We build oil-filled transformers for outdoor 52 kV substations. We need the insulator of their oil-to-air bushings, the body that leads a live 630 A conductor through the earthed tank cover.

1. Quantity and price: 3,000 a year, at about €150 each, ready to fit.
2. Service: 30 years outdoors in rain and moderate dirt, with washing as the only upkeep. Air down to -40 °C, oil up to 105 °C.
3. Voltage tests: 250 kV impulse, for which our rule asks 480 mm of air from cap to stud tips; 105 kV dry and 95 kV wet.
4. Surface path in air: at least 1,040 mm. No discharge around the clamp in service.
5. Tank cover: 10 mm thick, 135 mm hole, six M12 studs on a 200 mm circle, standing 70 mm high. The gasket is 5 mm thick when clamped. The oil end reaches 175 mm below the cover's top face.
6. Our clamp kit: a one-piece ring, 181 mm inside, and loose clamping pieces that each need 12 mm of flat ledge. Ring, pieces and nuts take 25 mm of stud. Nuts are tightened to 25 Nm.
7. Our conductor kit, entering from the oil side: 20 mm rod, M30 x 2 head, and a 56 mm stop ring with a nose 9 mm wide reaching 25 mm from the axis. Between ring and cap it grips 40 to 50 mm, plus gaskets, with 12 kN. It must not turn, and air must escape past the ring during filling.
8. Our terminal cap: 100 mm across, sealing on an unbroken ring from 72 to 90 mm diameter.
9. Oil-tight at cap and cover; both gaskets need faces flat within 0.1 mm.
10. Side load: 1,000 N at the line terminal, 150 mm above the insulator.
11. Room: at most 570 mm above the cover's top face and 280 mm across.
12. Mass: at most 30 kg, for a two-person lift.
13. Exchange from above, with the conductor left in the tank.

**Design reasoning**

**What the brief fixes**

The voltage to earth in service is 52/√3 = 30 kV. The side load acts 150 mm above the top, so it bends the body hardest just above the clamp. The cover, clamp, conductor and cap are all given. I am free to choose the body between them. Heights below are measured from the foot.

**A body that weathers 30 years**

1. *Material: glazed porcelain.* Cast resin holds closer sizes, but its surface erodes under sun, dirt and leakage current, and washing does not restore it. A polymer housing on a tube needs metal end fittings and moulds, which work against €150. Porcelain's price is loose sizes: unground dimensions up to 300 mm stray by ±(4% + 1.5 mm). The fits below are wide for that reason.

2. *One body, with its own collar.* A metal flange cemented to a plain tube would also take the clamp. It adds a casting, a cement joint and a curing step, which work against the price aim.

**Surface path within 570 by 280 mm**

3. *Six sheds, 264 mm across, at 76 mm pitch.* Allowing for firing stray, the room limits permit a nominal shed of 267 mm and a total height of 721 mm.
   - Four sheds at those limits give 452 mm of plain length + 3 × 125 + 135 = 962 mm. That fails.
   - Five give 1,087 mm, but only about 980 mm at the worst fired sizes: short body, small sheds, thick core.
   - Six of 250 mm at 70 mm pitch give 1,080 mm, but about 960 mm at those sizes. Fired 3% small, they also leave only about 470 mm of air.
   - Six of 264 mm at 76 mm pitch give 1,193 mm at a total height of 720 mm, and still 1,066 mm at the worst fired sizes.

4. *Shed shape.* The tops slope 19° to run off rain. The undersides rise 13° toward the core, so water drips from the rim, 60 mm clear of the shed below.

5. *Rim 12 mm high.* A 24 mm rim would resist chipping better, but adds 3.09 litres, or 7.4 kg, and takes the shell to 33 kg. I keep the thin rim and round it.

**Bending and voltage set the core**

6. *Core 127 mm, bore 62 mm.* The moment above the collar is 1,000 N × 656 mm = 656 Nm. The section modulus is 190,000 mm³, so the stress is 3.5 MPa. I allow 10 MPa. A core as slim as the 100 mm neck gives 7.8 MPa, and 10.4 MPa when fired small with a large bore, which is too much. A 5 mm fillet blends the core into the collar.

7. *Wall at the cover: 31 mm.* If the porcelain alone carried the 30 kV, it would see about 1 kV/mm on average. With tail and bore at their worst fired sizes the wall is still 26 mm, or 1.2 kV/mm. I allow 1.5.

**Sitting in the cover**

8. *Collar 175 mm across, 34 mm thick.* Its top has 16.5 mm of flat ledge. With the gasket it stands 39 mm above the cover and leaves 31 mm of stud. It may fire up to 183.5 mm, so it is gauged to 180 mm to pass the clamp ring. A 171 mm collar would need no sorting, but its seat and ledge would each be 2 mm narrower, and 3.6 mm of the seat can already hang over the hole when the tail sits to one side. I take the wider faces and sort.

9. *Tail.* It tapers from 125 to 105 mm, so the foot finds the hole easily. It is 180 mm long: 175 mm below the cover's face and 5 mm in the gasket. Eight ring grooves, 3 mm deep, lengthen the surface path in oil. As drawn, the tail floats 5.1 mm at the hole, less than the 6.5 mm between collar and studs, so the hole keeps the collar off the studs.

10. *Cover seat.* A ground ring from 138 to 170 mm diameter. A relief 2.8 mm deep lets the wheel run out before it meets the tail. Six nuts at 25 Nm press with about 62 kN, or 8 MPa on the seat. The side load changes this by 2.5 MPa at the edge, so the gasket stays shut while it keeps a third of its pressure. Nobody retightens it in 30 years, so its loss of pressure with age must be tested.

11. *Conductive coat.* It runs from 10 mm below the seat, inside the hole, to 269 mm, which is 24 mm above the stud tips. The air gaps around the clamp then carry no voltage.

**Holding the conductor from inside**

12. *Stepped bore.* The 62 mm bore stops at a shoulder 45 mm below the top, and a 34 mm throat goes on. The stop ring passes even a bore fired to 58 mm. As drawn it can wander 3 mm, while the throat's rounded mouth catches 4.5 mm, so the M30 head finds its way. The throat stays above 31 mm when fired small.

13. *Shoulder under load.* Less the two slots, the land has 970 mm², so 12 kN gives 12.4 MPa. Shear through the 45 mm block is 12,000/(π × 62 × 45) = 1.4 MPa. A fibre gasket evens out the unground face.

14. *Two key slots, 12 mm wide, opposite each other.* One takes the nose and stops the conductor turning. Both reach 30 mm from the axis, 2 mm past the stop ring, so air can rise. A conductor pushed 3 mm toward a single slot would close it; here the other slot then opens to 5 mm. Their top mouths are rounded and stay inside the cap's seat, an unbroken ring from 65 to 97 mm.

**Making 3,000 a year**

That is about 12 each working day. Slip casting would tie up many split plaster moulds because of the sheds. An extruded tube turned to one profile needs no moulds, and asks for a shape round about one axis, undersides that a tool can reach, and radii that hold glaze.

1. Extrude a clay tube; bore it, turn the profile and cut both slots while leather-hard.
2. Dry slowly. Glaze by dipping; wipe seats, throat, shoulder and foot.
3. Fire upright on the foot.
4. Grind the two seats, each in its own fired plane. All other faces stay as fired, which serves the price.
5. Mask, spray and cure the conductive coat.
6. Gauge collar, ledge, slots, cap seat and overall width, weigh each shell, and reject shells that fail; test electrically and crate. Loose on its foot the shell tips at about 7°, so outside the kiln a stand must hold it: by a post up the bore while the cover seat is ground and the collar coated, otherwise by the collar.

The shell contains no bought parts. Conductor, cap, clamp and gaskets are the builder's.

**Fitting to the transformer**

1. Put the fibre gasket on the conductor and pass it up the bore, nose into either slot.
2. Add the cap gasket, cap and nut; tighten.
3. Slip the clamp ring over tail and collar from below, since it cannot pass the sheds. Add the cover gasket.
4. Lower the tail through the cover, centre the collar between the studs, set the clamping pieces and tighten the nuts evenly.
5. Fill with oil, vent and check for leaks.

**Check against the brief**

1. Price: not costed. One body, no moulds and only two ground faces serve it, but rejects add to it; a costing that counts them must come before release.
2. Service life and temperature range: to be tested, by temperature cycling and porosity checks.
3. Air distance: met, 530 mm as drawn, about 510 mm on a shell fired 3% small and about 500 mm at the small end of the tolerances. The impulse test must be passed on the smallest shell. Dry and wet tests: to be tested.
4. Surface path: met, 1,193 mm as drawn. At the worst fired sizes, with sheds of 252 mm on a core of 134 mm, it is 434 mm of plain length + 5 × 103.7 + 114 = 1,066 mm. Discharge at the clamp: to be tested.
5. Cover: the hole is met; the largest tail is 131.3 mm in the 135 mm hole. The oil end is 175 mm nominal but strays by up to 9 mm with firing, so missed there. Can your tank take 166 to 184 mm? If not, the tail must be fired longer and cut to length. A small tail under a large collar would let the collar touch a stud, so such a shell must be centred by hand.
6. Clamp: the stud length is met, with at least 28 mm. The ledge is 16.5 mm as drawn and about 15 mm when the whole shell fires small, but a small collar on a large core would leave only 9 mm. Ledges under 12 mm are therefore gauged and rejected, so the ledge is met on every shell delivered. Collars over 180 mm are rejected too, and both cost some yield.
7. Conductor: the grip is met, at 41 to 48 mm. Its 12 kN puts 12.4 MPa on the land, little against the several hundred that porcelain bears in compression. The tension at the slots' corners is not shown and must be worked out before release. The slot's strength against turning is to be tested. A conductor pushed toward one slot leaves the other open by 5 mm as drawn; venting is to be tested. On large shells deeper slots would cut into the cap's seat, so shells fired too small to vent are gauged and rejected. Off centre, the stop ring also rides on the shoulder's root radius, and the fibre gasket must take that up.
8. Cap seat: met with the cap centred, about 71 to 91 mm at the worst fired sizes. A cap off centre on such a shell would miss, as the M30 head's 2 mm of play exceeds the 0.5 mm to spare; the seat is gauged and such shells are rejected.
9. Flatness and sealing: to be tested. I allow 0.5 mm of grinding per seat, and the first firing must show that this cleans up every face. The seats are not held parallel to each other; no fitting spans both.
10. Side load: met as drawn, 3.5 MPa, or about 7 MPa with the notch effect of the collar's 5 mm fillet, against the 10 MPa I allow. At the worst fired sizes it is about 4 MPa, and about 10 MPa with the notch of a fillet fired to 3.3 mm, too close to call met. The stress there must be worked out for those sizes, and the fillet enlarged if it exceeds 10 MPa, which would narrow the ledge.
11. Room: met, 545 mm high and 264 mm across; at most 569 and 276 mm, with 1 mm to spare in height and 4 mm in width. A lean of about 0.6° would use up that width on the largest shell, so the width is gauged with the shell square on its cover seat, and shells over 280 mm are rejected.
12. Mass: met as drawn. 10.8 litres × 2.4 kg = 26 kg, and 28 kg when fired 3% large. That is close to the limit, so the first shells must be weighed. At the worst fired sizes, with sheds of 276 mm, rims 14 mm high, a core of 134 mm and a bore of 58 mm, it is about 13.2 litres × 2.4 kg = 32 kg, which would miss. Every shell is therefore weighed and those over 30 kg are rejected, which also costs some yield.
13. Exchange: met. With the oil lowered, the cap off and the clamp's nuts undone, the shell lifts straight up off the conductor: the smallest bore, 58 mm, passes the 56 mm ring, and the smallest throat, 31 mm, the M30 head. Where a large bore meets a small throat, the ring can wander 5 mm and the mouth catches only about 3 mm, so the new shell must be shifted by hand until the head enters.

The model that follows has no extra tail length to cut. Its release waits for your answer on the oil end, the costing, and the stresses at fillet and slots. The stand and the gauges for ledge, slots, seat and width do not hold it up, but must be ready for the first shells.

design.py (build123d, millimetres) builds the pieces and their assembly, and ends with product, the parts list, where each made piece names the folder of its shop programs. Its other words: bodies: what moves as one, the first standing still; order: each copy with the way it comes from, and how far; stands: false if it is held, hung or bolted down; mounted: what a wall, door or bench holds; part_of: the larger machine; yearly: how many are made in a year; spec: the ratings, loads, sizes and flows of such a product; tools: tool points with their payload.

FILE: design.py
"""Porcelain shell of an oil-to-air transformer bushing: 52 kV, 630 A, one fired body."""

from math import radians, tan

from build123d import *


# As fired, sizes hold +-(0.04 d + 1.5) up to 300 and +-(0.025 d + 6) above. Each seat is ground flat within 0.1 in its own
# fired plane; nothing spans the two, so their distance and lean stay as fired, and the top seat stays parallel to the shoulder
HEIGHT, CORE_D = 720, 127
EDGE_R = 2.5  # keeps glaze on the edges

# Neck: its ground top takes the gasket of the terminal cap
NECK_D, NECK_CHAMFER, NECK_ROOT_R = 100, 1.5, 6

# Sheds: DIN profile, for 480 of arcing distance and 20 mm/kV of creepage at least
SHEDS, SHED_D, SHED_PITCH = 6, 264, 76
SHED_Z = 284  # drip edge of the lowest shed
RIM_H, RIM_R, DRIP_R = 12, 8, 4
TOP_SLOPE, ROOT_R = 19, 15
UNDER_SLOPE, UNDER_R = 13, 8

# Collar: flange of DIN 42534, clamped on its gasket inside six M12 studs on 200; gauged to 180 at most, for the fixing ring
COLLAR_D, COLLAR_H, COLLAR_ROOT_R = 175, 34, 5
SEAT_INNER_D, RELIEF_H = 138, 6  # ground seat and the wheel's run-out, deep enough for a regrind

# Tail: 175 below the cover's face and 5 in the gasket; the tank hole of 135 centres it and keeps the collar off the studs
TAIL_L, TAIL_D, FOOT_D = 180, 126, 105
GROOVES, GROOVE_Z, GROOVE_PITCH = 8, 13, 18
GROOVE_R, GROOVE_DEPTH, CREST_R = 5, 3, 5

# Earthing band: unbroken from under the lowest shed, round collar, seat and run-out, into the tank hole
BAND_FROM, BAND_TO = TAIL_L - 10, SHED_Z - 15

# Bore: it guides the conductor's stop ring, 56 across, so that the M30 x 2 head finds the throat
BORE_D, SHOULDER_R = 62, 3  # the ring bears under the shoulder on a fibre gasket
THROAT_D, THROAT_L = 34, 45
KEY_W, KEY_DEPTH, KEY_R = 12, 13, 3  # two slots: one keeps the conductor from turning, and one always lets air past the stop ring


def outline(*corners):
    """A face from corners (radius, height, fillet)."""
    with BuildSketch() as sketch:
        with BuildLine():
            FilletPolyline([c[:2] for c in corners], radius=[c[2] for c in corners], close=True)
        make_face()
    return sketch.sketch


def tail_radius(z):
    return (FOOT_D + (TAIL_D - FOOT_D) * z / (TAIL_L + RELIEF_H)) / 2


def shed_section(root_d, root_r):
    """One shed with its drip edge at height 0; its top runs in to root_d."""
    rim, core, root = SHED_D / 2, CORE_D / 2, root_d / 2
    under = (rim - core) * tan(radians(UNDER_SLOPE))
    top = RIM_H + (rim - root) * tan(radians(TOP_SLOPE))
    return outline((0, 0, 0), (core, 0, 0), (core, under, UNDER_R), (rim, 0, DRIP_R), (rim, RIM_H, RIM_R),
                   (root, top, root_r), (root, top + root_r, 0), (0, top + root_r, 0))


def make_shell():
    collar_top, crown_z, shoulder = TAIL_L + COLLAR_H, SHED_Z + (SHEDS - 1) * SHED_PITCH, HEIGHT - THROAT_L
    with BuildPart() as shell:
        with BuildSketch(Plane.XZ) as section:
            # Tail, collar, core and neck
            add(outline((0, 0, 0), (FOOT_D / 2, 0, EDGE_R), (TAIL_D / 2, TAIL_L + RELIEF_H, EDGE_R), (SEAT_INNER_D / 2, TAIL_L, 0),
                        (COLLAR_D / 2, TAIL_L, EDGE_R), (COLLAR_D / 2, collar_top, EDGE_R), (CORE_D / 2, collar_top, COLLAR_ROOT_R),
                        (CORE_D / 2, crown_z, 0), (NECK_D / 2, crown_z, 0), (NECK_D / 2, HEIGHT, 0), (0, HEIGHT, 0)))
            chamfer(section.vertices().group_by(Axis.Y)[-1].sort_by(Axis.X)[-1], NECK_CHAMFER)

            # Ring grooves of the tail
            heights = [GROOVE_Z + k * GROOVE_PITCH for k in range(GROOVES)]
            with Locations([(tail_radius(z) + GROOVE_R - GROOVE_DEPTH, z) for z in heights]):
                Circle(GROOVE_R, mode=Mode.SUBTRACT)
            fillet(section.vertices().filter_by_position(Axis.Y, heights[0] - GROOVE_R, heights[-1] + GROOVE_R), CREST_R)

            # Sheds; the top one runs in to the neck
            with Locations([(0, SHED_Z + k * SHED_PITCH) for k in range(SHEDS - 1)]):
                add(shed_section(CORE_D, ROOT_R))
            with Locations((0, crown_z)):
                add(shed_section(NECK_D, NECK_ROOT_R))

            # Bore and shoulder
            add(outline((0, 0, 0), (BORE_D / 2 + EDGE_R, 0, 0), (BORE_D / 2, EDGE_R, 0), (BORE_D / 2, shoulder, SHOULDER_R),
                        (0, shoulder, 0)), mode=Mode.SUBTRACT)
        revolve(axis=Axis.Z)

        # Throat and key slots, rounded along their length and at both mouths
        with BuildSketch(Plane.XY.offset(shoulder - SHOULDER_R)) as throat:
            Circle(THROAT_D / 2)
            with Locations((0, -THROAT_D / 2), (0, THROAT_D / 2)):
                RectangleRounded(KEY_W, 2 * KEY_DEPTH, KEY_R)
            corners = throat.vertices().filter_by_position(Axis.Y, -THROAT_D / 2, THROAT_D / 2)
            fillet(corners.filter_by_position(Axis.X, -KEY_W, KEY_W), KEY_R)
        extrude(amount=2 * THROAT_L, mode=Mode.SUBTRACT)
        fillet([edge for edge in shell.edges(Select.NEW) if edge.bounding_box().size.Z < SHOULDER_R], EDGE_R)
    return shell.part


if __name__ == "__main__":
    assembly = Compound(children=[
        Location((0, 0, 0)) * make_shell(),  # Shell-1
    ])

TERMINAL_H = 150  # the line pulls this far above the neck

product = {
    "name": "Porcelain transformer bushing insulator",
    "yearly": 3000,
    # The top seat, throat and foot are bare, and the earthing band is grey: one finish
    "pieces": {"Shell": {"folder": "shell", "material": "porcelain", "finish": "#40201f glaze"}},
    "bodies": {"shell": ["Shell-1"]},
    "order": [{"put": ["Shell-1"]}],
    "part_of": "oil-filled power transformer",
    "stands": False,  # in service its collar is clamped to the tank cover
    "mounted": ["Shell-1"],
    "spec": {
        # Ratings of the finished bushing; the buyer's conductor carries the current
        "volts": 52000, "amps": 630, "hz": 50, "ka": 11.14, "bil_kv": 250,
        "use": "outdoor", "celsius": [-40, 105],
        "size": [SHED_D, SHED_D, HEIGHT],
        "mates": [["Shell-1", "bushing 52/630", [0, 0, TAIL_L], [0, 0, -1]],  # DIN 42534
                  ["Shell-1", "terminal cap seat", [0, 0, HEIGHT], [0, 0, 1]]],
        "swap": {"pull": [0, 0, 1], "grip": "Shell-1", "live": False, "tools": True},  # once top nut and clamp are off
        # Cantilever test load at the terminal
        "loads": [{"on": "Shell-1", "newtons": 1000, "way": [1, 0, 0], "at": [0, 0, HEIGHT + TERMINAL_H]}],
    },
}
